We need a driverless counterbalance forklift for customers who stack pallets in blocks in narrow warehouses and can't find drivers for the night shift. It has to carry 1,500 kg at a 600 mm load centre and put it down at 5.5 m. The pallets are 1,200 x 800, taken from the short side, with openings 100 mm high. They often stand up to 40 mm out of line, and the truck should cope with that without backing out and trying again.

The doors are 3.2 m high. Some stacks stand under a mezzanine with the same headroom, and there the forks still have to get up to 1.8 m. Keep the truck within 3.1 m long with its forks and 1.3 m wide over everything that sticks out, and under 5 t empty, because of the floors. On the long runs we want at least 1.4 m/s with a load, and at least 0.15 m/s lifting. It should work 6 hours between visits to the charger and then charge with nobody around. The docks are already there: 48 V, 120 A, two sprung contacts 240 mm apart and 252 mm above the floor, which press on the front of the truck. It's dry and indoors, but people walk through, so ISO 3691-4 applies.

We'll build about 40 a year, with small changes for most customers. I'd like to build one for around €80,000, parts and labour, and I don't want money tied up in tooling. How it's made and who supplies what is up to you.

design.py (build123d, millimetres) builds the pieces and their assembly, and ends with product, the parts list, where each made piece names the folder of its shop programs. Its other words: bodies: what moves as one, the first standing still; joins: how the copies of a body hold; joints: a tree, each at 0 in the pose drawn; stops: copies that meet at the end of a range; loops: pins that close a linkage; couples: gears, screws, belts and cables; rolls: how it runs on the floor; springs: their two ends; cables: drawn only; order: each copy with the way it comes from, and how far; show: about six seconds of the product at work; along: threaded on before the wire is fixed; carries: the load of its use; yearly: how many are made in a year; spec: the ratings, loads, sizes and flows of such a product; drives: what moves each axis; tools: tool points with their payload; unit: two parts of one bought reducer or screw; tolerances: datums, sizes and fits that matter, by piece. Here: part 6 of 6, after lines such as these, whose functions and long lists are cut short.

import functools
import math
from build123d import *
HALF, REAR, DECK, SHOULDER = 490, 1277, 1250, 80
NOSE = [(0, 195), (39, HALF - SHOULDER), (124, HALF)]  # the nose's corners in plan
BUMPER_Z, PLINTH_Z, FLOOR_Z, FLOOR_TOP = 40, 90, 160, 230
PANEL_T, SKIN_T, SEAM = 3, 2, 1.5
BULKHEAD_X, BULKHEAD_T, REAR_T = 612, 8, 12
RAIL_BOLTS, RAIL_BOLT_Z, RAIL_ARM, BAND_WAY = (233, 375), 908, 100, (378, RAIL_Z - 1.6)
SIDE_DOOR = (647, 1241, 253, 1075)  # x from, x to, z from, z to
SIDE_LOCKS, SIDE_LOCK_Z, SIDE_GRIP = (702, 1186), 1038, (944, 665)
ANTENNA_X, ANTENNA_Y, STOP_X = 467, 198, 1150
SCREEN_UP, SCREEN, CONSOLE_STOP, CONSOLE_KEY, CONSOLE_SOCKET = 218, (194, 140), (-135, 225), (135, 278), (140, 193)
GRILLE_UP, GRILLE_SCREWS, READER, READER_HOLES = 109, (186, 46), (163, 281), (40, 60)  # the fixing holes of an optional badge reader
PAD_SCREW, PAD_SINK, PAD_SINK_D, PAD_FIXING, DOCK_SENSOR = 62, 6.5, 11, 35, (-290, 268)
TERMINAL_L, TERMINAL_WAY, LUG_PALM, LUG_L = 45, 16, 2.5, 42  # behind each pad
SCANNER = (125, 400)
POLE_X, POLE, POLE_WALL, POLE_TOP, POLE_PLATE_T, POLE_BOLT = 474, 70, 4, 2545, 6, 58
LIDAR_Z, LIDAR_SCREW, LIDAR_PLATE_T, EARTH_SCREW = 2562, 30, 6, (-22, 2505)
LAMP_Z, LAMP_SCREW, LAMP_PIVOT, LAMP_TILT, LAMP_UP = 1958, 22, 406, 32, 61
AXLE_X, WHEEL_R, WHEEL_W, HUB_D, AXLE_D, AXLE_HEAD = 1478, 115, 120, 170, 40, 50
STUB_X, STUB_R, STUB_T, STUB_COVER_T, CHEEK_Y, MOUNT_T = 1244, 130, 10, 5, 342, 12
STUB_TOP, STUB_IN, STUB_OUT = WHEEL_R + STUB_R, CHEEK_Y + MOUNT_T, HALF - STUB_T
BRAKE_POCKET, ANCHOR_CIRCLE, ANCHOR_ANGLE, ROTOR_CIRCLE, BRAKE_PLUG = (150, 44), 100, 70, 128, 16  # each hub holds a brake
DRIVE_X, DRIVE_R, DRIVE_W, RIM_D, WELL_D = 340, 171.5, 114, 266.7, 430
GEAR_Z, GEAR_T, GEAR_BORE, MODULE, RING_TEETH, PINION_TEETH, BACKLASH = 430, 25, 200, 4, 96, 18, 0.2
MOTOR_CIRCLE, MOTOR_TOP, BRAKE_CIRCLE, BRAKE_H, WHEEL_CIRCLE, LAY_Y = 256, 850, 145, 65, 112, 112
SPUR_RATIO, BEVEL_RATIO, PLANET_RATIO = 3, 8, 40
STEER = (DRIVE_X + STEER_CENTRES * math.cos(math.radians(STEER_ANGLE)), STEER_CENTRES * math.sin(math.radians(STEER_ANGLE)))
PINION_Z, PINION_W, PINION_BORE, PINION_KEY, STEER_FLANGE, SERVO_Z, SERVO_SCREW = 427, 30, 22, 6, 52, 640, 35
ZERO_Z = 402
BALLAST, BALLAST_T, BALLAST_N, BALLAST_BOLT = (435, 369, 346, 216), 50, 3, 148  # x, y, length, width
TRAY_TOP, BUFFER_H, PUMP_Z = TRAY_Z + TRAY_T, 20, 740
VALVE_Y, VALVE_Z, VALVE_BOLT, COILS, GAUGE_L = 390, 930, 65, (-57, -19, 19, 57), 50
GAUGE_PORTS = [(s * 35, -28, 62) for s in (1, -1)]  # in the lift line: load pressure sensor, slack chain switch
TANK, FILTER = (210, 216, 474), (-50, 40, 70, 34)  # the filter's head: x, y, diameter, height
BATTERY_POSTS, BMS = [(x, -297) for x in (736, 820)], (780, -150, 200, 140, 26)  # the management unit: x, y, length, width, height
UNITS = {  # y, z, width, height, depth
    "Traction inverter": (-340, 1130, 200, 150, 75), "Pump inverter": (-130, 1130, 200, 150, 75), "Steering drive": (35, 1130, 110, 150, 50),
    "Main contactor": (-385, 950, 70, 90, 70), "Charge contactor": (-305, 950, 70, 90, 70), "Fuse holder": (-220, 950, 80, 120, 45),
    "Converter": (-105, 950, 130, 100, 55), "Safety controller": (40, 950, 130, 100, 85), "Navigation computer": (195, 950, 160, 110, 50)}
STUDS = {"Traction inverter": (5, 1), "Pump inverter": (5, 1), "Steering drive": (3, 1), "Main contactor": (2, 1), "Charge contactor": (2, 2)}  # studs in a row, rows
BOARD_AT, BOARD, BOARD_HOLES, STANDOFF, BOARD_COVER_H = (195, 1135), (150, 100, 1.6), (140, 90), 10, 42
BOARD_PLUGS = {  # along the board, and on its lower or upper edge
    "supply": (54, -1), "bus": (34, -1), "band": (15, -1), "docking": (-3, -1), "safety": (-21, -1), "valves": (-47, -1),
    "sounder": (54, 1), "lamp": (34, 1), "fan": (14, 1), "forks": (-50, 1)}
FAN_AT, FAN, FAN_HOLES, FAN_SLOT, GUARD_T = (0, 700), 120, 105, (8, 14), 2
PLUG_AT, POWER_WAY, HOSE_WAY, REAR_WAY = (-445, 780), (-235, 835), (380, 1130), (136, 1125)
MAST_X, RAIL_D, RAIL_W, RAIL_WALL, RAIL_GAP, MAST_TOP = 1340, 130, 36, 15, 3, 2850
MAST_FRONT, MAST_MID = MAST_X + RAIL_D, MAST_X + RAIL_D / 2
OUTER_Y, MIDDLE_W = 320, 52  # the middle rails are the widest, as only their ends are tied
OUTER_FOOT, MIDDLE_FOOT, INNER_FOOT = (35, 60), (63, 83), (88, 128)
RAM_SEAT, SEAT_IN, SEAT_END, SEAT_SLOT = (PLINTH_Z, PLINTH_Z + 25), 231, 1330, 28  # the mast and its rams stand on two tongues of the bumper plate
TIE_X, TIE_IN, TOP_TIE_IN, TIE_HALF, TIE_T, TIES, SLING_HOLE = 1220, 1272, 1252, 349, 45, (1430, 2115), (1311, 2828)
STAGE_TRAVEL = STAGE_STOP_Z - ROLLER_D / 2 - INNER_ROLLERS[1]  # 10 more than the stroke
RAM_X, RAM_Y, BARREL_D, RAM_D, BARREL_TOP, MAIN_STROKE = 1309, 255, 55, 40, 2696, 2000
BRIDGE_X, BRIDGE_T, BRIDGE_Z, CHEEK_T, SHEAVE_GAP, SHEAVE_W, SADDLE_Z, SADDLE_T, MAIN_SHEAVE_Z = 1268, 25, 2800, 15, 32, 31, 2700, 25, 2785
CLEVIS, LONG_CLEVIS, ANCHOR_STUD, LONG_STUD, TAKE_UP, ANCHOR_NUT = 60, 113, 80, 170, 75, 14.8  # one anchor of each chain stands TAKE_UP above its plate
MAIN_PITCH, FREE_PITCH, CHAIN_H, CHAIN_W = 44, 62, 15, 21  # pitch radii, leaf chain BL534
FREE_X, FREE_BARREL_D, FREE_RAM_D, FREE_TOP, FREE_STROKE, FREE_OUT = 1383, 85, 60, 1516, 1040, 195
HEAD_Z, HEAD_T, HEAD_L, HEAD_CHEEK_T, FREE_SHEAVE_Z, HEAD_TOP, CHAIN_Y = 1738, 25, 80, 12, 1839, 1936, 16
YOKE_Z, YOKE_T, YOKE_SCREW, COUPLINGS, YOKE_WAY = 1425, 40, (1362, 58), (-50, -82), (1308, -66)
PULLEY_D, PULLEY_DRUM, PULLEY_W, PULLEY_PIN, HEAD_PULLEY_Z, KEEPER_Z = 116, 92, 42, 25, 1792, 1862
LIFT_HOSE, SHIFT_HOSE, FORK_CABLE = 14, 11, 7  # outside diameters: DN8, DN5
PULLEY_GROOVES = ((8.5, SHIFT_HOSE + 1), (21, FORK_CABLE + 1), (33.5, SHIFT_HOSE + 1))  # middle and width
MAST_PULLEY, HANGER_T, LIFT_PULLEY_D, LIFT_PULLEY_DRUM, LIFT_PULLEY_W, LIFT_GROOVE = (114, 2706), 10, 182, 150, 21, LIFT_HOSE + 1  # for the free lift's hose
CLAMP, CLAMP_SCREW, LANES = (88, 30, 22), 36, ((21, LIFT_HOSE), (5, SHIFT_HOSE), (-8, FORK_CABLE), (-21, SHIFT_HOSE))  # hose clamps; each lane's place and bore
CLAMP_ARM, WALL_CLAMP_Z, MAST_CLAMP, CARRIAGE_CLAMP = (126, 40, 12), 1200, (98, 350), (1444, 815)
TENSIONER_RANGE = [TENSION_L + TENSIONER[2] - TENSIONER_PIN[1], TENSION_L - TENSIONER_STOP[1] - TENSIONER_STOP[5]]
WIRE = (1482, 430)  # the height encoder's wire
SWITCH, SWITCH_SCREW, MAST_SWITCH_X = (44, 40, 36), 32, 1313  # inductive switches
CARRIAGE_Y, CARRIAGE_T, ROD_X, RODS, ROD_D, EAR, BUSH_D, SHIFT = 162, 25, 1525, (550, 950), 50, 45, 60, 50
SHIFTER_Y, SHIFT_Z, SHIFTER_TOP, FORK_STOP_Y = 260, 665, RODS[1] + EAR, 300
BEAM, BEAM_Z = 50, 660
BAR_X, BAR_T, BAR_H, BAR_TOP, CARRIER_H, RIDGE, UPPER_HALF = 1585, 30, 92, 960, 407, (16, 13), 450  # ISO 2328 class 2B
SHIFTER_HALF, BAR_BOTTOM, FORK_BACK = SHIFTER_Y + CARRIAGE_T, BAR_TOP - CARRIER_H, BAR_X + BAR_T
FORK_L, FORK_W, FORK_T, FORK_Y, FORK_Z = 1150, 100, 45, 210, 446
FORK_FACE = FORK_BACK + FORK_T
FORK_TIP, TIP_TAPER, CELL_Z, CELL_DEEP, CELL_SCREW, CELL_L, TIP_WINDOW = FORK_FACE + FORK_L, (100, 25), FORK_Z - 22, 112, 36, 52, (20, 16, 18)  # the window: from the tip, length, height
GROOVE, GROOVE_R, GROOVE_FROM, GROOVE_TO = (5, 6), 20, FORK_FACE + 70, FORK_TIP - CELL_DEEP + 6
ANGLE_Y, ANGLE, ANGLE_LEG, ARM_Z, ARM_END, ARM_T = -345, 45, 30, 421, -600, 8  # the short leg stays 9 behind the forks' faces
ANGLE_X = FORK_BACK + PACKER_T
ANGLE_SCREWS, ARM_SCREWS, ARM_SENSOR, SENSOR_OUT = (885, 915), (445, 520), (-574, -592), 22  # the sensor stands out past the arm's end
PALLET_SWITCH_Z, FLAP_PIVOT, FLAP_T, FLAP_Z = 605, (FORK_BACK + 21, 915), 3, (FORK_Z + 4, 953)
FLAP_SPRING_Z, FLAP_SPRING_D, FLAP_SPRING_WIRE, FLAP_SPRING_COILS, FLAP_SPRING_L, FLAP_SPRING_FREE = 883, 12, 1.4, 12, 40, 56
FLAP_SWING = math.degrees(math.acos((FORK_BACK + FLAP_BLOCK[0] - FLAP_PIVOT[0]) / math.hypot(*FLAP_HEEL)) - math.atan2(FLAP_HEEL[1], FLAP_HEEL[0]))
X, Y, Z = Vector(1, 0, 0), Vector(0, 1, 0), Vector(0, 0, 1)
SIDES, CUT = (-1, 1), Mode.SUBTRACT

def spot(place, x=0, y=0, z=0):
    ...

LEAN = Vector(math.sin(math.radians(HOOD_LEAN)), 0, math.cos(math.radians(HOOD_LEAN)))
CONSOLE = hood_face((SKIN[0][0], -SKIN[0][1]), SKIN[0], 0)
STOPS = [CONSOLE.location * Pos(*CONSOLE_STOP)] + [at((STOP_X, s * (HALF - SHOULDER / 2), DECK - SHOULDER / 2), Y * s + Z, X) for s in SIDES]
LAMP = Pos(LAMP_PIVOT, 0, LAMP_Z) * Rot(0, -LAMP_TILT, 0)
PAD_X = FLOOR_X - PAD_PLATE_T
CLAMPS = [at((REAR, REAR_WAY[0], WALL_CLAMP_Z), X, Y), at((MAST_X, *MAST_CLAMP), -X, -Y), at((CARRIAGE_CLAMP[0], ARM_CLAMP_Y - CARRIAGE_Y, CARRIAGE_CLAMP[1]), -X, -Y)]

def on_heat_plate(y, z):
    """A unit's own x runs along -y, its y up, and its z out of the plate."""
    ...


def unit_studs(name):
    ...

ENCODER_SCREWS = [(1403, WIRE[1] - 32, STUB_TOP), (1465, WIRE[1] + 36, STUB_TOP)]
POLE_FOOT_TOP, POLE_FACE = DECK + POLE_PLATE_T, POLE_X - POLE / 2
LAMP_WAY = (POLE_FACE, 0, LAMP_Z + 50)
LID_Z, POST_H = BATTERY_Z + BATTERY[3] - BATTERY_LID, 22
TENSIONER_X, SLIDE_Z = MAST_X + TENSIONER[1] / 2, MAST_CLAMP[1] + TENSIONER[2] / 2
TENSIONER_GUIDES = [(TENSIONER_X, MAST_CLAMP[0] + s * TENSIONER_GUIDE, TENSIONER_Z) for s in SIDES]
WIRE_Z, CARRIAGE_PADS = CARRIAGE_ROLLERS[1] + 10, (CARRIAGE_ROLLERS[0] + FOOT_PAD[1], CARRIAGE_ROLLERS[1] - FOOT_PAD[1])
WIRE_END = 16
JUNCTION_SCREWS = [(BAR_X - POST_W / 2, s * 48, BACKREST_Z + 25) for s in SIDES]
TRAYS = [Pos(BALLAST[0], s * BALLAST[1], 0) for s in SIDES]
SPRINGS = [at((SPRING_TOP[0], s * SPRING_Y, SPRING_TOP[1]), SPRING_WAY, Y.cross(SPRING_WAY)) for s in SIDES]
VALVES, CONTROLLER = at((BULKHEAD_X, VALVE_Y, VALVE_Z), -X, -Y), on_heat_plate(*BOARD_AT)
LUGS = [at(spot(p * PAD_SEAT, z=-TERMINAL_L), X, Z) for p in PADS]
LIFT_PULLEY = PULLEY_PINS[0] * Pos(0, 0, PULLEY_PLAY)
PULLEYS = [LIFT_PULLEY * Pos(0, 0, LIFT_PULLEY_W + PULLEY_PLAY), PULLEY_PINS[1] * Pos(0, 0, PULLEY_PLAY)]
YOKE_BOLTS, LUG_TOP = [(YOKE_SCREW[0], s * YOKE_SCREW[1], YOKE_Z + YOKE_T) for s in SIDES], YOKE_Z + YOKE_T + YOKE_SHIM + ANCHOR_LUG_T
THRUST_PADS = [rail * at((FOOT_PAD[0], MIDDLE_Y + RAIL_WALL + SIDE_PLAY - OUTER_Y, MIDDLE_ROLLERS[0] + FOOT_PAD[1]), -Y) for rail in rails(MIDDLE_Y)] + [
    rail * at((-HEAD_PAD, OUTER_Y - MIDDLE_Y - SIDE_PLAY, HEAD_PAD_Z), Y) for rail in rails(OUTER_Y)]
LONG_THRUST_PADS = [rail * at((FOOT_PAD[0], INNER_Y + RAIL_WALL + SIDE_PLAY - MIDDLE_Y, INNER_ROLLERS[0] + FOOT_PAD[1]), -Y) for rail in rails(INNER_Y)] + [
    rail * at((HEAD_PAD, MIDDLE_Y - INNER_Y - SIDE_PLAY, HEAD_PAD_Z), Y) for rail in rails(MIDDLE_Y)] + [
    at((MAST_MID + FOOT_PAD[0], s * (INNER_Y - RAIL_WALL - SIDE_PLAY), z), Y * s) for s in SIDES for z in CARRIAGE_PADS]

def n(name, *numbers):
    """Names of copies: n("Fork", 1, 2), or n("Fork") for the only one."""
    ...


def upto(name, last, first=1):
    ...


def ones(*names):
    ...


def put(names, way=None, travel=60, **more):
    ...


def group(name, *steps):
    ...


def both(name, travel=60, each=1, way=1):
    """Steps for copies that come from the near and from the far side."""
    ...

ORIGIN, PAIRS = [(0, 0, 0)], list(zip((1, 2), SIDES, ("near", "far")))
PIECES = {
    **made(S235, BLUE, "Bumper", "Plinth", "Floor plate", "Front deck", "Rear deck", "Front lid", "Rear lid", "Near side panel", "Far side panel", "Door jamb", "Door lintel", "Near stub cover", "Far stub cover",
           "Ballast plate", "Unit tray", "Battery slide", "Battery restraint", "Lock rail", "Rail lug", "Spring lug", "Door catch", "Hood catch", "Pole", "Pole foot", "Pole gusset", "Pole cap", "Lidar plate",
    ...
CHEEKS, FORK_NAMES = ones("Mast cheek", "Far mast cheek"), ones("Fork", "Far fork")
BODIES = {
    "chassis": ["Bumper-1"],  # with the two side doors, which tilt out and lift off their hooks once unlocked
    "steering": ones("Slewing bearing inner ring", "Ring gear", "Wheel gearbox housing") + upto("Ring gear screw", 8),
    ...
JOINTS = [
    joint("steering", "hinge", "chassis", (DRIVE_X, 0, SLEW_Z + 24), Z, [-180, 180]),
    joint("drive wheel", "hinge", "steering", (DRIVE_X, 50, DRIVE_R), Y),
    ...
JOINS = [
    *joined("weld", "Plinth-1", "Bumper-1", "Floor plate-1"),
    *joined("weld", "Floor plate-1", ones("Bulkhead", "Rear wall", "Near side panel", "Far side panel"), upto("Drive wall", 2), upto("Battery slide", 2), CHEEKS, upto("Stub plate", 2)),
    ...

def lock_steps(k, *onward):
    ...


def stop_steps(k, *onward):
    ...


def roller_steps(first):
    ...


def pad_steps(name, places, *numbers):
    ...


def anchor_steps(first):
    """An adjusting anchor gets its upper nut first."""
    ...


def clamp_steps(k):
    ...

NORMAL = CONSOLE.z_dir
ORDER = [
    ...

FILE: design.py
    group("inner mast", put("Inner mast foot-1"), put(upto("Inner mast rail", 2), Z), put(ones("Inner top tie", "Cylinder yoke"), -X, 100), put("Coupling guard-1", -Z), put("Tensioner bar-1", -X), *roller_steps(5),
          *pad_steps("Long thrust pad", LONG_THRUST_PADS, 1, 2), *anchor_steps(5), put("Tensioner stop-1", -Z, 30), put(upto("Tensioner spring", 2), -X), put("Tensioner slide-1", -X), put(upto("Tensioner guide", 2), -Z, 140),
          put(upto("Hose coupling", 2), -Z, 160), put(upto("Yoke shim", 2) + upto("Anchor shim", 2), Z), put(ones("Free lift barrel", "Free lift ram"), path=[[0, 0, 25], [130, 0, 0]]), put(upto("Yoke bolt", 2), Z), *anchor_steps(7),
          put("@carriage", Z, 2400), put(upto("Carriage stop", 2), X, 120), put(upto("Carriage stop screw", 4), X, 80),
          put("@sheave head", X, 130), put("Cylinder bolt-3", path=[[0, 0, 50], [130, 0, 0]]), put("@Free lift sheave 1", X, 170), put("@Free lift sheave 2", X, 170), put("Free lift sheave pin-1", Y, 100),
          put(upto("Head set screw", 2), X), put(["Pulley washer-2", "Keeper washer-1"], -Y, 20), put("Hose pulley-2", -X, 130), put("Pulley pin-1", -Y), put("Pulley screw-1", -Y), put("Hose keeper-1", -Y, 30)),
    group("moving masts", put("Middle mast foot-1"), put(upto("Middle mast rail", 2), Z), put(upto("Sheave cheek", 2), -X), put(upto("Ram saddle", 2) + upto("Chain guard", 2), -X), put("Mast bridge-1", -X),
          put("Pulley hanger-1", -X), put("Hose guard-1", X), *roller_steps(1), *pad_steps("Thrust pad", THRUST_PADS, 1, 2),
          put("@inner mast", Z, 2850), put(upto("Stage stop", 2), Z), *both("Stage stop screw", each=2), *pad_steps("Long thrust pad", LONG_THRUST_PADS, 3, 4),
          *clamp_steps(2), *[put(n("Main cylinder barrel", k) + n("Main cylinder ram", k), -X, 80) for k in (1, 2)], put(upto("Ram screw", 2), Z, 180),
          *[put(f"@Main sheave {k}", Y * s, 120) for k, s, _ in PAIRS], put(upto("Main sheave pin", 2), -X, 80), *both("Main pin set screw"),
          put("Pulley washer-1", X, 20), put("Lift hose pulley-1", -Z, 120), put("Hose pulley-1", -Z, 160), put("Mast pulley pin-1", X, 70), put("Mast pulley screw-1", X, 80)),
    group("mast", put("@outer mast"), put("@moving masts", Z, 2850), *pad_steps("Thrust pad", THRUST_PADS, 3, 4), put(n("Cylinder bolt", 1, 2), -Z),
          put(upto("Cylinder stay pin", 2), Z, 30), put("Mast switch-1", -X), put(upto("Mast switch screw", 2), Z),
          put(ones("Rear safety scanner", "Rear scanner window"), X), put(upto("Rear scanner screw", 2), X)),
    put("@mast", X, 420), put(upto("Lower mast shim", 2) + upto("Upper mast shim", 2), X, 130), *both("Mast washer", each=6), *both("Mast bolt", each=6), *both("Mast dowel"),
    put("Height encoder-1", Y, 100), put(upto("Encoder screw", 2), path=[[0, 0, 180], [0, 120, 0]]), put("Wire end-1", -Z, 20),
    put("Junction box-1", Z), put("Pallet switch-1", X), put(n("Shifter sensor screw", 1, 2), Z, 100), put(n("Shifter sensor screw", 3, 4), X),
    put("Flap spring-1", X), put("Pallet flap-1", X), *both("Flap pin", 30),
    *[put(name, Y * s, 320) for name, s in zip(FORK_NAMES, SIDES)], put(upto("Fork locking screw", 2), Z), put(upto("Fork photocell", 2), X), put(upto("Fork tip set screw", 2), Z, 20),
    put(upto("Fork stop", 2), Z), put(upto("Fork stop screw", 4), Z, 90),
    group("sensor arm", put("Sensor post-1"), put("Sensor arm-1", -X), put(upto("Sensor arm screw", 2), X), put("Stack height sensor-1", X), put(upto("Stack sensor screw", 2), X)),
    put("Post packer-1", X, 20), put("@sensor arm", -Y, 200), put(upto("Sensor post screw", 2), X),
    group("lidar", put(ones("Lidar base", "Lidar body", "Lidar window", "Lidar cap")), put("Lidar plate-1", -Z), put(upto("Lidar screw", 3), -Z), put(upto("Lidar plate screw", 3), Z), put(upto("Levelling nut", 3), -Z)),
    group("earth screw", put("Pole earth screw-1"), put("Pole earth nut-2", -X, 30), put("Pole earth nut-1", -X, 30)),
    group("lamp bracket", put("Lamp plate-1"), put("Lamp bracket-1", -X)),
    group("pole", put("Pole foot-1"), put("Pole-1", Z), put("Pole cap-1", Z), *[put(n("Pole gusset", k), way) for k, way in enumerate((X, Y, -X, -Y), 1)],
          put("@lidar", Z), put(upto("Levelling lock nut", 3), -Z), put("@lamp bracket", -X), put(upto("Lamp plate screw", 4) + ["Lamp cable gland-1"], -X), put("@earth screw", X),
          put(ones("Spot lamp", "Spot lamp lens"), -X), *both("Lamp bolt")),
    put("@pole", Z), put(upto("Pole bolt", 4), path=[[0, 0, 130], [-300, 0, 0]]),
    put("Battery-1", -Y, 1000), *both("Battery restraint", 80), *[put(n("Restraint screw", 2 * k - 1, 2 * k), path=[[0, 0, 40], [0, 100 * s, 0]]) for k, s, _ in PAIRS],
    group("lock rail", put("Lock rail-1"), put(upto("Rail lug", 2) + upto("Spring lug", 2) + upto("Hood catch", 2), Z), put("Door catch-1", -Z)),
    put("@lock rail", path=[[0, 0, 30], [-420, 0, 0]]), *both("Rail bolt", each=2), put("Light band-1", -X, 220), *both("Side light strip"),

    group("hood", put("Hood front-1"), put("Hood top-1", Z), put("Hood doubler-1", -Z), put(upto("Hood lug", 2), -Z), *lock_steps(1), *lock_steps(2), *stop_steps(1),
          put("Key switch-1", NORMAL), put("Key switch nut-1", -NORMAL),
          put(ones("Touch screen", "Touch screen glass"), NORMAL), put("Touch screen clamp-1", -NORMAL), put("Pendant socket-1", NORMAL), put(upto("Socket screw", 2), -NORMAL),
          put("Sounder-1", -NORMAL), put(upto("Sounder screw", 4), NORMAL), *[put(n("Hinge fixed leaf", k) + n("Hinge moving leaf", k), Z) for k in (1, 2)], put(upto("Hood leaf screw", 4), -Z, 20),
          *[put(n("Gas spring tube", k) + n("Gas spring rod", k), Y * -s) for k, s, _ in PAIRS], *[put(n("Gas spring pin", k), Y * -s) for k, s, _ in PAIRS]),
    put("@hood", path=[list(LEAN * 7.5), [0, 0, 400]]), put(upto("Hinge screw", 4), Z), *[put(n("Gas spring pin", k + 2), path=[[0, -40 * s, 0], [0, 0, -100], [-450, 0, 0]]) for k, s, _ in PAIRS],
    group("nose door", put("Nose door-1"), put("Nose sill-1", -X), *lock_steps(3), *[put(n("Hinge fixed leaf", k) + n("Hinge moving leaf", k), -Y) for k in (3, 4)], put(upto("Door leaf screw", 4), Y, 20)),
    put("@nose door", path=[[0, 0, -22], [-260, 0, 0]]), put(upto("Hinge screw", 8, 5), -Y),
    *[step for k, s, word in PAIRS for step in [
        group(f"{word} door", put(n("Side door", k)), put(n("Door hook", k), Y * -s), put(n("Recessed grip", k + 2), Y * s)),
        put(f"@{word} door", path=[[0, 0, 12], [0, 80 * s, 0]], turn={"at": [SIDE_GRIP[0], s * HALF, SIDE_DOOR[2]], "axis": [-s, 0, 0], "angle": 10}),
        *[step for j in (2, 3) for step in lock_steps(2 * k + j, [0, 0, 60], [0, -460 * s, 0], [0, 0, 260])]]],  # these locks go in at the bench, and are turned shut once the door hangs
    put(ones("Front lid", "Rear lid"), Z), put(upto("Lid screw", 8), Z), put(upto("Recessed grip", 2), Z)]

# ---------------------------------------------------------------- chains, hoses and cables
PLUS, MINUS, PHASE, SIGNAL, HOSE, CHAIN = "red rubber", "black rubber", "orange rubber", "#4a4a4e rubber", "black rubber", "blackened steel"


def cable(d, finish, *way):
    """Straight runs between corners (x, y, z) or (x, y, z, radius); a body's name holds for the corners after it."""
    body, corners = "chassis", []
    for item in way:
        if isinstance(item, str):
            body = item
        else:
            corners.append((body, Vector(*list(item)[:3]), (*item, 4 * d)[3]))
    legs = [b[1] - a[1] for a, b in zip(corners, corners[1:])]
    through = [(corners[0][0], corners[0][1], legs[0])]
    for k, (body, point, radius) in enumerate(corners[1:-1]):
        before, after = legs[k], legs[k + 1]
        back = min(radius * math.tan(math.radians(before.get_angle(after) / 2)), before.length / (2 if k else 1.02), after.length / (2 if k + 2 < len(legs) else 1.02))
        through += [(body, point - before.normalized() * back, before), (body, point + after.normalized() * back, after)]
    through.append((corners[-1][0], corners[-1][1], legs[-1]))
    kept = [t for t, last in zip(through, [None] + through) if not last or (t[1] - last[1]).length > 0.1]
    return {"d": d, "finish": finish, "through": [[body, list(point), list(heading.normalized())] for body, point, heading in kept]}


def port(name, u=0, v=0):
    """A socket in the front of a unit on the heat plate."""
    return spot(on_heat_plate(*UNITS[name][:2]), u, v, UNITS[name][4] - 12 * (name in STUDS))


def stud(name, k, v=0):
    return spot(on_heat_plate(*UNITS[name][:2]) * Pos(0, v), *unit_studs(name)[k], UNITS[name][4])


def lead(end, x):
    """Leaves the heat plate toward the nose, as far as x."""
    return [end, (x, end.Y, end.Z)]


def board_lead(name, x):
    along, edge = BOARD_PLUGS[name]
    end, corner = (spot(CONTROLLER, along, edge * (BOARD[1] / 2 + reach), STANDOFF + BOARD[2] + 2.5) for reach in (0, 28))
    return [end, *lead(corner, x)]


def safety_lead(column, row, x):
    return lead(port("Safety controller", 20 * column - 50, 16 * row - 8), x)


def jumper(d, finish, a, b, x):
    return cable(d, finish, *lead(a, x), *lead(b, x)[::-1])


def hood_cable(d, start, y, u, v, deep):
    """Hangs in a loop under the hinges, and runs under the hood to the back of a fitting on the console."""
    end, corner = (CONSOLE.from_local_coords((u, v, -deep - reach)) for reach in (0, 30))
    return cable(d, SIGNAL, *start, (440, y, 1205), (400, y, 1205), (400, y, 1110), "hood", (330, y, 1110), (330, y, 1220), (260, y, 1220), corner, end)


def lane(clamp, k, z):
    """In line with the k-th lane of a clamp, at the height z."""
    x, y, _ = spot(CLAMPS[clamp], LANES[k][0], 0, CLAMP[2] / 2)
    return x, y, z


def over_mast_pulley(k):
    """The k-th lane: through the clamp on the rear wall, over its groove on the middle mast and down through the tensioner's clamp on the inner mast."""
    x, y, top = spot(PULLEYS[0], z=PULLEY_GROOVES[-k][0]) if k else spot(LIFT_PULLEY, z=LIFT_PULLEY_W / 2)
    r, low = ((PULLEY_DRUM if k else LIFT_PULLEY_DRUM) + LANES[k][1]) / 2, REAR_WAY[1] - 12
    return [(1150, lane(0, k, 0)[1], low), lane(0, k, low), lane(0, k, WALL_CLAMP_Z + 40), "main lift", (x, y + r, top - 110), (x, y + r, top + r, r), (x, y - r, top + r, r), (x, y - r, top - 110),
            "hose tensioner", lane(1, k, MAST_CLAMP[1] + 40), "inner mast"]


def over_head_pulley(d, k):
    r, y = (PULLEY_DRUM + d) / 2, spot(PULLEYS[1], z=PULLEY_GROOVES[k][0]).Y
    return [(FREE_X - r, y, 1570), "free lift", (FREE_X - r, y, HEAD_PULLEY_Z + r, r), (FREE_X + r, y, HEAD_PULLEY_Z + r, r), (FREE_X + r, y, HEAD_PULLEY_Z - 20), "carriage"]


def from_valves(k):
    """The k-th outlet of the valve block, through the bulkhead."""
    y = HOSE_WAY[0] + 18 * (k - 2)
    return [(BULKHEAD_X - 62, y, VALVE_Z + 35), (490, y, VALVE_Z + 35), (490, y, 1105), (720, y, 1105)]


def free_lift_hose():
    """Below the tensioner it hangs in a loop, which ends on an elbow in the barrel."""
    (x, y, low), radius = lane(1, 0, 235), 55
    elbow = Vector(x, y - 2 * radius, MAST_CLAMP[1])
    centre = Vector(FREE_X, 0, elbow.Z)
    return cable(LIFT_HOSE, HOSE, *from_valves(2), *over_mast_pulley(0), (x, y, low, radius), (x, elbow.Y, low, radius), elbow, centre + (elbow - centre).normalized() * FREE_BARREL_D / 2)


def shift_hoses(k):
    coupling, inlet, loop, low = (FREE_X - FREE_PITCH, COUPLINGS[k]), CARRIAGE_Y - 37 - 130 * k, 205 - 50 * k, 750 - 20 * k
    y = lane(2, 3 - 2 * k, 0)[1]
    return [cable(SHIFT_HOSE, HOSE, *from_valves(1 + 2 * k), *over_mast_pulley(1 + 2 * k), lane(1, 1 + 2 * k, loop), (*coupling, loop), (*coupling, YOKE_Z - 155)),
            cable(SHIFT_HOSE, HOSE, "inner mast", (*coupling, YOKE_Z + YOKE_T + 20), (*coupling, 1515), *over_head_pulley(SHIFT_HOSE, 2 * k), lane(2, 3 - 2 * k, CARRIAGE_CLAMP[1] + 30), lane(2, 3 - 2 * k, low),
                  (ROD_X, y, low), (ROD_X, inlet, low), (ROD_X, inlet, SHIFT_Z + 25))]


def fork_cable():
    y = lane(2, 2, 0)[1]
    return cable(FORK_CABLE, SIGNAL, *board_lead("forks", 500), (500, 345, 1160), (720, 345, 1160), *over_mast_pulley(2), lane(1, 2, 180), (*YOKE_WAY, 180), (*YOKE_WAY, 1505), *over_head_pulley(FORK_CABLE, 1),
                 lane(2, 2, CARRIAGE_CLAMP[1] + 30), lane(2, 2, 765), (1478, y, 765), (1478, y, 880), "side shift", (1500, 0, 1205), (BOX_X - 22, 0, 1205))


def photocell_cable(s):
    """Lies in the fork's groove, under sealant, and runs up beside the shank."""
    y = s * FORK_Y
    sunk, beside, across = y - s * (FORK_W - GROOVE[1]) / 2, y - s * (FORK_W / 2 + 2), GROOVE_TO + 1.5
    return to_junction_box(3, s * 25, 1200, (FORK_TIP - 1 - CELL_L, y, CELL_Z), (across, y, CELL_Z, 10), (across, sunk, CELL_Z, 10), (GROOVE_FROM + 12, sunk, CELL_Z), (GROOVE_FROM - 10, beside, CELL_Z),
                           (1640, beside, CELL_Z), (1640, beside, 1030), (1640, s * 25, 1030))


def wheel_brake_cable(s, column):
    """From the plug in the cheek, behind the mast and up through the rear wall."""
    x, y = AXLE_X - ANCHOR_CIRCLE / 2, s * (CHEEK_Y - 3)
    return cable(5, SIGNAL, *safety_lead(column, 2, 470), (470, 356 + 4 * s, 1135), (720, 356 + 4 * s, 1135), (1000, y, 1122), (1298, y, 1122), (1298, y, WHEEL_R), (x - 60, y, WHEEL_R), (x - 30, s * (OUTER_Y + 8), WHEEL_R),
                 (x, s * (OUTER_Y + 8), WHEEL_R), (x, s * STUB_IN, WHEEL_R))


def to_junction_box(d, y, z, *way):
    return cable(d, SIGNAL, "side shift", *way, (way[-1][0], y, z), (BOX_X + 22, y, z))


BOX_X, SUCTION_Z, RETURN = JUNCTION_SCREWS[0][0], TRAY_TOP + 38, spot(TRAYS[0], FILTER[0] + FILTER[2] / 2, FILTER[1], TRAY_TOP + TANK[2] + FILTER[3] / 2)
MAIN_HOSE_Y, SCANNER_CABLE_Y, BEHIND_BARS = CHEEK_Y - 12, CHEEK_Y - 7, BAR_X - 13
PLUG_X, PUMP_Y, FUSE, TRACTION_DRIVE, PUMP_DRIVE = BULKHEAD_X + BULKHEAD_T + 17, BALLAST[1], "Fuse holder", "Traction inverter", "Pump inverter"
# Leaf chains BL534, 49 kN, drawn round
CHAINS = [cable(14, CHAIN, *way) for s in SIDES for way in (
    [(RAM_X, s * (RAM_Y + MAIN_PITCH), TIES[1] + TIE_T + TAKE_UP + CLEVIS), "main lift", *[(RAM_X, s * (RAM_Y + a * MAIN_PITCH), MAIN_SHEAVE_Z + MAIN_PITCH, MAIN_PITCH) for a in (1, -1)],
     "inner mast", (RAM_X, s * (RAM_Y - MAIN_PITCH), INNER_FOOT[1] + CLEVIS)],
    ["inner mast", (FREE_X - FREE_PITCH, s * CHAIN_Y, LUG_TOP + LONG_CLEVIS), "free lift", *[(FREE_X + a * FREE_PITCH, s * CHAIN_Y, FREE_SHEAVE_Z + FREE_PITCH, FREE_PITCH) for a in SIDES],
     "carriage", (FREE_X + FREE_PITCH, s * CHAIN_Y, BEAM_Z + BEAM + TAKE_UP + CLEVIS)])]
# Oil, 17 l/min: tank, pump, valve block, and back through the filter. One lift valve feeds all three rams: the free lift rises first, at 125 bar with the rated load,
#   then the main rams at 165 bar; friction adds up to 25 bar, and the relief opens at 200. The load lowers itself through the lowering valve.
#   The pressure sensor weighs each load in the first 100 of its lift, and the safety controller stops the pump above 1,650 kg.
#   If the forks land on something while the mast is open, the pressure falls to 8 bar, from 20 at the least: the slack chain switch then shuts the lowering valve.
#   Over the pulleys run SAE 100R17 DN8 (free lift: least bend radius 55, laid at 82) and 100R18 DN5 (side shift: 25, laid at 51; 27 bar lost there and back).
#   The tensioner keeps the three hoses taut over the mast's pulleys; the cable beside them, and all lines over the head's pulley, are clamped with 20 of slack.
HOSES = [
    cable(25, HOSE, (330, -340, SUCTION_Z), (180, -340, SUCTION_Z), (180, -340, 615), (180, PUMP_Y, 615), (180, PUMP_Y, 800), (BALLAST[0] - 40, PUMP_Y, 800)),  # suction
    cable(16, HOSE, (BALLAST[0], VALVE_Y, PUMP_Z + 107), (BALLAST[0], VALVE_Y, VALVE_Z - 10), (BULKHEAD_X - 62, VALVE_Y, VALVE_Z - 10)),  # pressure
    cable(16, HOSE, (598, 330, VALVE_Z - 50), (598, 330, 600), (590, RETURN.Y, 600), (590, RETURN.Y, RETURN.Z), RETURN),  # return, through the filter
    *[cable(12, HOSE, *from_valves(2 + 2 * s), (1000, s * MAIN_HOSE_Y, 1105), (RAM_X, s * MAIN_HOSE_Y, 1105), (RAM_X, s * MAIN_HOSE_Y, RAM_SEAT[1] + 70), (RAM_X, s * (RAM_Y + BARREL_D / 2), RAM_SEAT[1] + 70)) for s in SIDES],
    free_lift_hose(), *shift_hoses(0), *shift_hoses(1)]
POWER = [
    *[cable(15, finish, (*post, LID_Z + POST_H), (*post, z), (PLUG_X, PLUG_AT[0] + y, z), (PLUG_X, PLUG_AT[0] + y, PLUG_AT[1] + 85)) for finish, post, y, z in zip((PLUS, MINUS), BATTERY_POSTS, (15, -15), (1110, 1140))],
    *[cable(15, finish, (PLUG_X, PLUG_AT[0] + aside, PLUG_AT[1] - 85), (PLUG_X, PLUG_AT[0] + aside, low), (660, y, low), (660, y, 842), (566, y, 842), (566, y, 906))
      for finish, aside, low, y in ((PLUS, 15, 630, -246), (MINUS, -15, 605, -224))],
    jumper(15, PLUS, port(FUSE, 11, 0), stud("Main contactor", 0), 470), jumper(11, PLUS, port(FUSE, 11, -30), stud("Charge contactor", 1), 493), jumper(11, MINUS, port(FUSE, -11, -30), stud("Charge contactor", 3), 455),
    jumper(15, PLUS, stud("Main contactor", 1, 7), stud(TRACTION_DRIVE, 4), 475), jumper(15, PLUS, stud("Main contactor", 1, -7), stud(PUMP_DRIVE, 4, -5), 440),
    jumper(15, MINUS, port(FUSE, -11, 32), stud(TRACTION_DRIVE, 3), 460), jumper(15, MINUS, port(FUSE, -11, 10), stud(PUMP_DRIVE, 3, -5), 475),
    jumper(7, PLUS, stud("Main contactor", 1), port(FUSE, 28, 10), 425), jumper(7, PLUS, port(FUSE, 28, 32), stud("Steering drive", 2), 502), jumper(7, MINUS, port(FUSE, -28, 32), stud("Steering drive", 1), 490),
    cable(4, PLUS, *lead(port(FUSE, -28, 10), 480), *safety_lead(5, 2, 480)[::-1]),  # the drives' key line
    jumper(7, SIGNAL, port(FUSE, 11, 32), port("Converter", 45, 20), 508),
    *[cable(13, PHASE, *lead(stud(TRACTION_DRIVE, k), 420 - 16 * k), (472, 35 - 35 * k, 900 - 15 * k), (472, 35 - 35 * k, 800)) for k in range(3)],
    *[cable(13, PHASE, *lead(stud(PUMP_DRIVE, k), 455 - 16 * k), (325, 260 - 16 * k, 960), (325, 260 - 16 * k, 685 - 20 * k), (325, PUMP_Y - 45, 685 - 20 * k)) for k in range(3)],
    cable(9, PHASE, *lead(stud("Steering drive", 0), 505), (STEER[0] + 7, STEER[1] - 48, 1030), (STEER[0] + 7, STEER[1] - 48, SERVO_Z + 170)),
    *[cable(11, finish, *lead(stud("Charge contactor", k), x), (end.X, end.Y, 760), end) for finish, k, x, end in ((PLUS, 0, 300, spot(LUGS[0], LUG_L, 0, 6)), (MINUS, 2, 260, spot(LUGS[1], LUG_L, 0, 6)))]]
SIGNALS = [
    cable(6, SIGNAL, *lead(port("Converter", -45, 0), 492), *safety_lead(5, 0, 492)[::-1]), jumper(6, SIGNAL, port("Converter", -15, 20), port("Navigation computer", 60, 25), 484),
    cable(6, SIGNAL, *lead(port("Converter", 15, 20), 476), *board_lead("supply", 476)[::-1]), cable(5, SIGNAL, *lead(port("Navigation computer", 30, 25), 525), *board_lead("bus", 525)[::-1]),
    cable(5, SIGNAL, *safety_lead(0, 0, 495), *lead(port("Navigation computer", 60, 0), 495)[::-1]),
    cable(5, SIGNAL, *safety_lead(5, 1, 500), (500, -385, 1020), *lead(port("Main contactor", 0, 18), 515)[::-1]),  # coil and mirror contact
    cable(5, SIGNAL, *safety_lead(4, 2, 490), (490, -305, 1040), *lead(port("Charge contactor", 0, 0), 505)[::-1]),
    cable(6, SIGNAL, *safety_lead(4, 1, 468), *lead(port("Steering drive", 30, 40), 468)[::-1]),  # CAN, key line and safe torque off, from drive to drive
    jumper(6, SIGNAL, port("Steering drive", 40, 20), port(PUMP_DRIVE, -75, 40), 512), jumper(6, SIGNAL, port(PUMP_DRIVE, 75, 40), port(TRACTION_DRIVE, -75, 40), 512),
    cable(5, SIGNAL, *safety_lead(3, -1, 490), (400, 0, 950), (400, 0, MOTOR_TOP + BRAKE_H)),
    cable(5, SIGNAL, *lead(port(TRACTION_DRIVE, -40, 40), 370), (472, -85, 860), (472, -85, 760), (472, -55, 760)),
    cable(5, SIGNAL, *safety_lead(2, -1, 495), (472, 85, 860), (472, 85, 760), (472, 55, 760)),  # the safety channels of both encoders
    cable(5, SIGNAL, *safety_lead(5, -1, 490), (STEER[0], STEER[1] - 85, 900), (STEER[0], STEER[1] - 85, SERVO_Z + 140), (STEER[0], STEER[1] - 55, SERVO_Z + 140)),
    *[cable(5, SIGNAL, *safety_lead(*socket, x), *lead(spot(VALVES * Pos(*gauge), z=GAUGE_L), x)[::-1]) for gauge, socket, x in zip(GAUGE_PORTS, ((0, -1), (3, 0)), (465, 478))],
    *[wheel_brake_cable(s, column) for s, column in zip(SIDES, (3, 2))],  # coil and speed sensor
    cable(5, SIGNAL, (*BMS[:2], LID_Z + BMS[4]), (*BMS[:2], 1085), (PLUG_X, PLUG_AT[0], 1085), (PLUG_X, PLUG_AT[0], PLUG_AT[1] + 85)),  # the battery's CAN and its charge contact, over the plug's pilot contacts
    cable(5, SIGNAL, (PLUG_X, PLUG_AT[0], PLUG_AT[1] - 85), (PLUG_X, PLUG_AT[0], 580), (660, -195, 580), (660, -195, 842), (482, -195, 842), *safety_lead(3, 1, 482)[::-1]),
    cable(5, SIGNAL, *lead(port(PUMP_DRIVE, -40, 40), 420), (325, 335, 940), (325, 335, 700)),
    cable(5, SIGNAL, *lead(port("Steering drive", 0, 40), 486), (STEER[0] - 7, STEER[1] - 48, 1060), (STEER[0] - 7, STEER[1] - 48, SERVO_Z + 170)),
    cable(4, SIGNAL, *lead(port("Steering drive", -30, 40), 450), (280, 305, 940), (280, 305, ZERO_Z), (DRIVE_X, 305, ZERO_Z), (DRIVE_X, LAY_Y + 147, ZERO_Z)),
    *[cable(6, SIGNAL, *safety_lead(column, -1, 440), (SCANNER[0] + 25, s * 300, 940), (SCANNER[0] + 25, s * SCANNER[1], 560), (SCANNER[0] + 25, s * SCANNER[1], FLOOR_TOP)) for s, column in zip(SIDES, (4, 1))],
    cable(6, SIGNAL, *safety_lead(0, 1, 460), (460, 360, 1160), (1000, 360, 1160), (1150, 348, 1088), (1230, SCANNER_CABLE_Y, 1088), (1290, SCANNER_CABLE_Y, 1088),
          (1290, SCANNER_CABLE_Y, 48), (MAST_FRONT + 30, SCANNER_CABLE_Y, 48), (MAST_FRONT + 30, 50, 48)),  # rear scanner
    cable(4, SIGNAL, *safety_lead(1, 2, 455), (455, 335, 1130), (720, 335, 1130), (1150, 97, 1130), (REAR + 6, 97, 1130), (REAR + 6, 60, 1060), (REAR + 6, 60, 150), (REAR + 6, 0, 115),
          (MAST_SWITCH_X - 12, 0, 115), (MAST_SWITCH_X - 12, 0, OUTER_FOOT[1] + SWITCH[2])),  # mast switch
    *[cable(5, SIGNAL, *safety_lead(3 - k, 1, 450), (450, 385 + 10 * s, 1160), (800, 385 + 10 * s, 1160), spot(STOPS[k], z=-85), spot(STOPS[k], z=-47)) for k, s, _ in PAIRS],
    hood_cable(5, safety_lead(4, 0, 430), -140, *CONSOLE_STOP, 47), hood_cable(4, lead(port("Converter", -45, 20), 430), 120, *CONSOLE_KEY, 47), hood_cable(6, safety_lead(2, 0, 430), 135, *CONSOLE_SOCKET, 14),
    hood_cable(6, lead(port("Navigation computer", 0, 25), 480), 60, 0, SCREEN_UP, 38), hood_cable(4, board_lead("sounder", 500), 75, 60, GRILLE_UP, SKIN_T + 30),
    *[cable(4, SIGNAL, *lead(port("Navigation computer", -20 - 15 * s, 0), ANTENNA_X), (ANTENNA_X, s * ANTENNA_Y, 1170), (ANTENNA_X, s * ANTENNA_Y, DECK - 24)) for s in SIDES],
    cable(7, SIGNAL, *lead(port("Navigation computer", 30, 0), POLE_X), (POLE_X, 6, 1190), (POLE_X, 6, LIDAR_Z)),
    cable(4, SIGNAL, *board_lead("lamp", 520), (POLE_X - 10, 0, 1205), (POLE_X - 10, 0, LAMP_WAY[2]), (POLE_FACE - 32, 0, LAMP_WAY[2]), spot(LAMP, 12, 0, LAMP_UP - 10)),
    *[cable(3, SIGNAL, *board_lead("band", 420), (BAND_WAY[0], s * 368, 1000), (BAND_WAY[0], s * 368, BAND_WAY[1]), (BAND_WAY[0], s * HALF, BAND_WAY[1])) for s in SIDES],
    cable(3, SIGNAL, *board_lead("band", 420), (110, 170, 940), (110, 170, BAND_WAY[1]), (NOSE[0][0], 170, BAND_WAY[1])),
    cable(4, SIGNAL, *board_lead("docking", 400), (120, DOCK_SENSOR[0], 860), (120, *DOCK_SENSOR), (PAD_X + 48, *DOCK_SENSOR)),
    *[cable(4, SIGNAL, *board_lead("valves", 520), (520, VALVE_Y + y, 1020), (BULKHEAD_X - 49, VALVE_Y + y, 1020)) for y in COILS],
    cable(5, SIGNAL, *safety_lead(1, 0, 485), *board_lead("safety", 485)[::-1]),  # the coils' common plus leaves the board, and comes back through two safety relays
    cable(3, SIGNAL, *board_lead("fan", 530), (530, 335, 1145), (635, 335, 1145), (635, 30, 1000), (635, 30, FAN_AT[1] + FAN / 2)),
    cable(5, SIGNAL, *safety_lead(0, 2, 475), (475, 410, 1150), (1000, 400, 1125), (1300, 400, 1125), (1300, 415, 270), (ENCODER_SCREWS[0][0] + 7, 415, 270)),
    cable(1.5, "steel", (*WIRE, STUB_TOP + 130), "carriage", (*WIRE, WIRE_Z - 10 - WIRE_END)),  # the height encoder's wire
    fork_cable(),
    *map(photocell_cable, SIDES),
    to_junction_box(4, -25, 1182, (ANGLE_X + 10, ARM_SENSOR[0] + 8, ARM_Z + 17), (ANGLE_X + 10, ANGLE_Y - 5, ARM_Z + 17), (ANGLE_X + 10, ANGLE_Y - 5, 800), (1600, ANGLE_Y - 5, 850), (1600, -55, 850),
                    (BEHIND_BARS, -25, 880), (BEHIND_BARS, -25, 1060), (1600, -25, 1110)),
    to_junction_box(4, 0, 1182, (1635, 0, PALLET_SWITCH_Z + SWITCH[0] / 2), (1635, 0, 680), (BEHIND_BARS, 0, 680), (BEHIND_BARS, 0, 1060), (1600, 0, 1110)),
    cable(4, SIGNAL, "carriage", (ROD_X, CARRIAGE_Y - 190, SHIFT_Z), (ROD_X, CARRIAGE_Y - 217, SHIFT_Z), (1560, CARRIAGE_Y - 217, SHIFT_Z), "side shift", (1560, 25, 1080), (1510, 25, 1120), (1510, 25, 1185), (BOX_X - 22, 25, 1185))]

product = {
    "name": "Counterbalance forklift AGV",
    "yearly": 40,
    "pieces": PIECES,
    "bodies": BODIES,
    "joins": JOINS,
    "joints": JOINTS,
    "loops": [{"between": [f"{word} gas spring tube", "hood"], "at": list(spot(SPRINGS[k - 1])), "axis": [0, 1, 0]} for k, _, word in PAIRS],
    "stops": [{"joint": "side shift", "at": -s * SHIFT, "between": [f"Shifter plate-{k}", f"Shift bush-{2 * k}"]} for k, s, _ in PAIRS] + [
        {"joint": "pallet flap", "at": angle, "between": ones("Pallet flap", name)} for angle, name in ((0, "Flap block"), (FLAP_SWING, "Lower fork bar"))] + [
        {"joint": "hose tensioner", "at": end, "between": ones("Tensioner slide", name)} for end, name in zip(TENSIONER_RANGE, ("Tensioner guide", "Tensioner stop"))] + [
        {"joint": "inner mast", "at": STAGE_TRAVEL, "between": [f"Mast roller outer ring-{4 + 2 * k}", f"Stage stop-{k}"]} for k in (1, 2)],
    "springs": [{"copy": "Flap spring-1", "from": ["side shift", [FORK_BACK, 0, FLAP_SPRING_Z]], "to": ["pallet flap", [FORK_BACK + FLAP_SPRING_L, 0, FLAP_SPRING_Z]]}] + [
        {"copy": f"Tensioner spring-{k}", "from": ["inner mast", [x, y, z]], "to": ["hose tensioner", [x, y, SLIDE_Z]]} for k, (x, y, z) in enumerate(TENSIONER_GUIDES, 1)],
    "couples": [
        {"follows": "lay shaft", "drive": "drive wheel", "ratio": BEVEL_RATIO, "between": ones("Wheel gearbox lay shaft", "Wheel gearbox output"), "unit": True},
        {"follows": "traction rotor", "drive": "lay shaft", "ratio": -SPUR_RATIO, "between": ones("Wheel gearbox input pinion", "Wheel gearbox lay shaft"), "unit": True},
        {"follows": "steering pinion", "drive": "steering", "ratio": -RING_TEETH / PINION_TEETH, "between": ones("Steering pinion", "Ring gear")},
        {"follows": "steering rotor", "drive": "steering pinion", "ratio": PLANET_RATIO, "between": ones("Steering gearbox input", "Steering gearbox output"), "unit": True},
        {"follows": "inner mast", "drive": "main lift", "ratio": 1, "cable": True},  # both lifts pull through leaf chains, not cables
        {"follows": "carriage", "drive": "free lift", "ratio": 2, "cable": True}],
    "drives": [  # check valves, not brakes, hold the three cylinders
        {"joint": "drive wheel", "by": ones("Traction motor stator", "Traction motor rotor"), "rated": 680, "peak": 1600, "speed": 668, "brake": True, "with": "steering"},
        {"joint": "steering", "by": ones("Steering motor stator", "Steering motor rotor"), "rated": 570, "peak": 900, "speed": 84},  # the current limit keeps the gearbox under 176 N m
        {"joint": "main lift", "by": ones("Main cylinder barrel", "Main cylinder ram"), "rated": 46000, "peak": 48500, "speed": 100, "brake": True},  # both rams, at 190 and 200 bar
        {"joint": "free lift", "by": ones("Free lift barrel", "Free lift ram"), "rated": 52000, "peak": 54500, "speed": 100, "brake": True},
        {"joint": "side shift", "by": ones("Shift cylinder barrel", "Shift cylinder piston"), "rated": 12000, "peak": 15000, "speed": 50, "brake": True}],
    "tools": [{"on": "Fork-1", "at": [FORK_FACE + 600, -FORK_Y, FORK_Z], "payload_kg": 1500}],  # both forks share it
    "rolls": {"along": [1, 0, 0], "wheels": [["drive wheel", "Drive tyre-1"], ["near load wheel", "Load tyre-1"], ["far load wheel", "Load tyre-2"]], "driven_by": "drive wheel"},
    "carries": [{"on": FORK_NAMES, "newtons": 14715}],
    "tolerances": {"together": [["Mast stay", "Upper mast pad"]]},

    # 48 V, 300 A: battery, 320 A plug, 300 A fuse, main contactor, inverters, on 70 mm2. Over CAN the drives share 280 A of battery current: the pump comes first, and travel slows.
    #   Their key inputs, fed from the 15 A fuse through a safety relay, pre-charge them; the contactor closes when they report 90%, and its mirror contact shows a weld.
    #   The pads charge the battery at 120 A, on 35 mm2, through the 150 A fuse and both poles of the charge contactor, which closes only at a standstill in the dock, and while the battery's management allows it.
    #   Traction motor and its encoder: traction inverter, 350 A a phase. Pump motor and its encoder: pump inverter, 350 A a phase.
    #   Steering motor, its encoder and the zero switch: steering drive, 70 A peak, behind the main contactor and the 50 A fuse on 10 mm2.
    #   Each motor has its phase leads and an encoder cable.
    # 24 V, 16.7 A: converter behind the 15 A fuse, turned on by the key switch; it feeds the safety controller, the computer and the controller board, 310 W in all.
    #   Safety controller, a cable each. In: three stop buttons, pendant socket, three scanners, traction, steering and height encoders, both load wheels' speed sensors, mast switch,
    #   load pressure sensor, slack chain switch and battery management. Out: three brakes, both contactors, the valve coils' plus, key line and safe torque off.
    #   A stop cuts valves, pump, traction and charging at once, and steering and main contactor once all three wheels are at rest.
    #   It allows 2.0 m/s empty, 1.6 laden, 1.0 laden with the forks ahead, 0.3 with the forks over 500, and 0.1 with the mast open.
    #   The brakes give 3.5 kN at the drive wheel and 2.8 at the load wheels: 10.9% of the laden weight, where ISO 6292 asks for 9.3 up to 5 km/h and 10.7 at 1.6 m/s.
    #   Laden and with the forks ahead, the drive wheel then needs a grip of 0.47, and keeps rolling.
    #   From the load's pressure and the height, the computer allows for the mast's bending, up to 100 forward and 60 down at the fork tips, when it places a pallet.
    #   Computer: lidar and touch screen by Ethernet with their supply, two antennas by coax, CAN to the board and, by the safety controller, to the drives.
    #   Controller board, a plug each: four valve coils, spot lamp, light strips, sounder and fan out; docking sensor and the coils' switched plus in; CAN and 24 V,
    #   over both hose pulleys, to the junction box, the pallet switch, the stack height sensor and the side shift's encoder.
    # 5 V, 0.5 A: the board's own converter, for its processor and CAN transceiver.
    "cables": CHAINS + HOSES + POWER + SIGNALS,
    "order": ORDER,
    "show": [
        {"move": {"free lift": -170, "side shift": 30}, "seconds": 0.8},
        {"move": {"drive wheel": 360}, "seconds": 1.2},
        {"move": {"free lift": FREE_STROKE - FREE_OUT, "side shift": -SHIFT}, "seconds": 1.4},
        {"move": {"main lift": 1200}, "seconds": 1.4},
        {"move": {"main lift": 0, "side shift": 0}, "seconds": 1},
        {"move": {"free lift": 0, "drive wheel": 0}, "seconds": 1.2},
        {"move": {"steering": 90}, "seconds": 0.8}],
    "spec": {"grams": 4354000, "size": [FORK_TIP, None, MAST_TOP], "volts": 48, "run_hours": 6}}
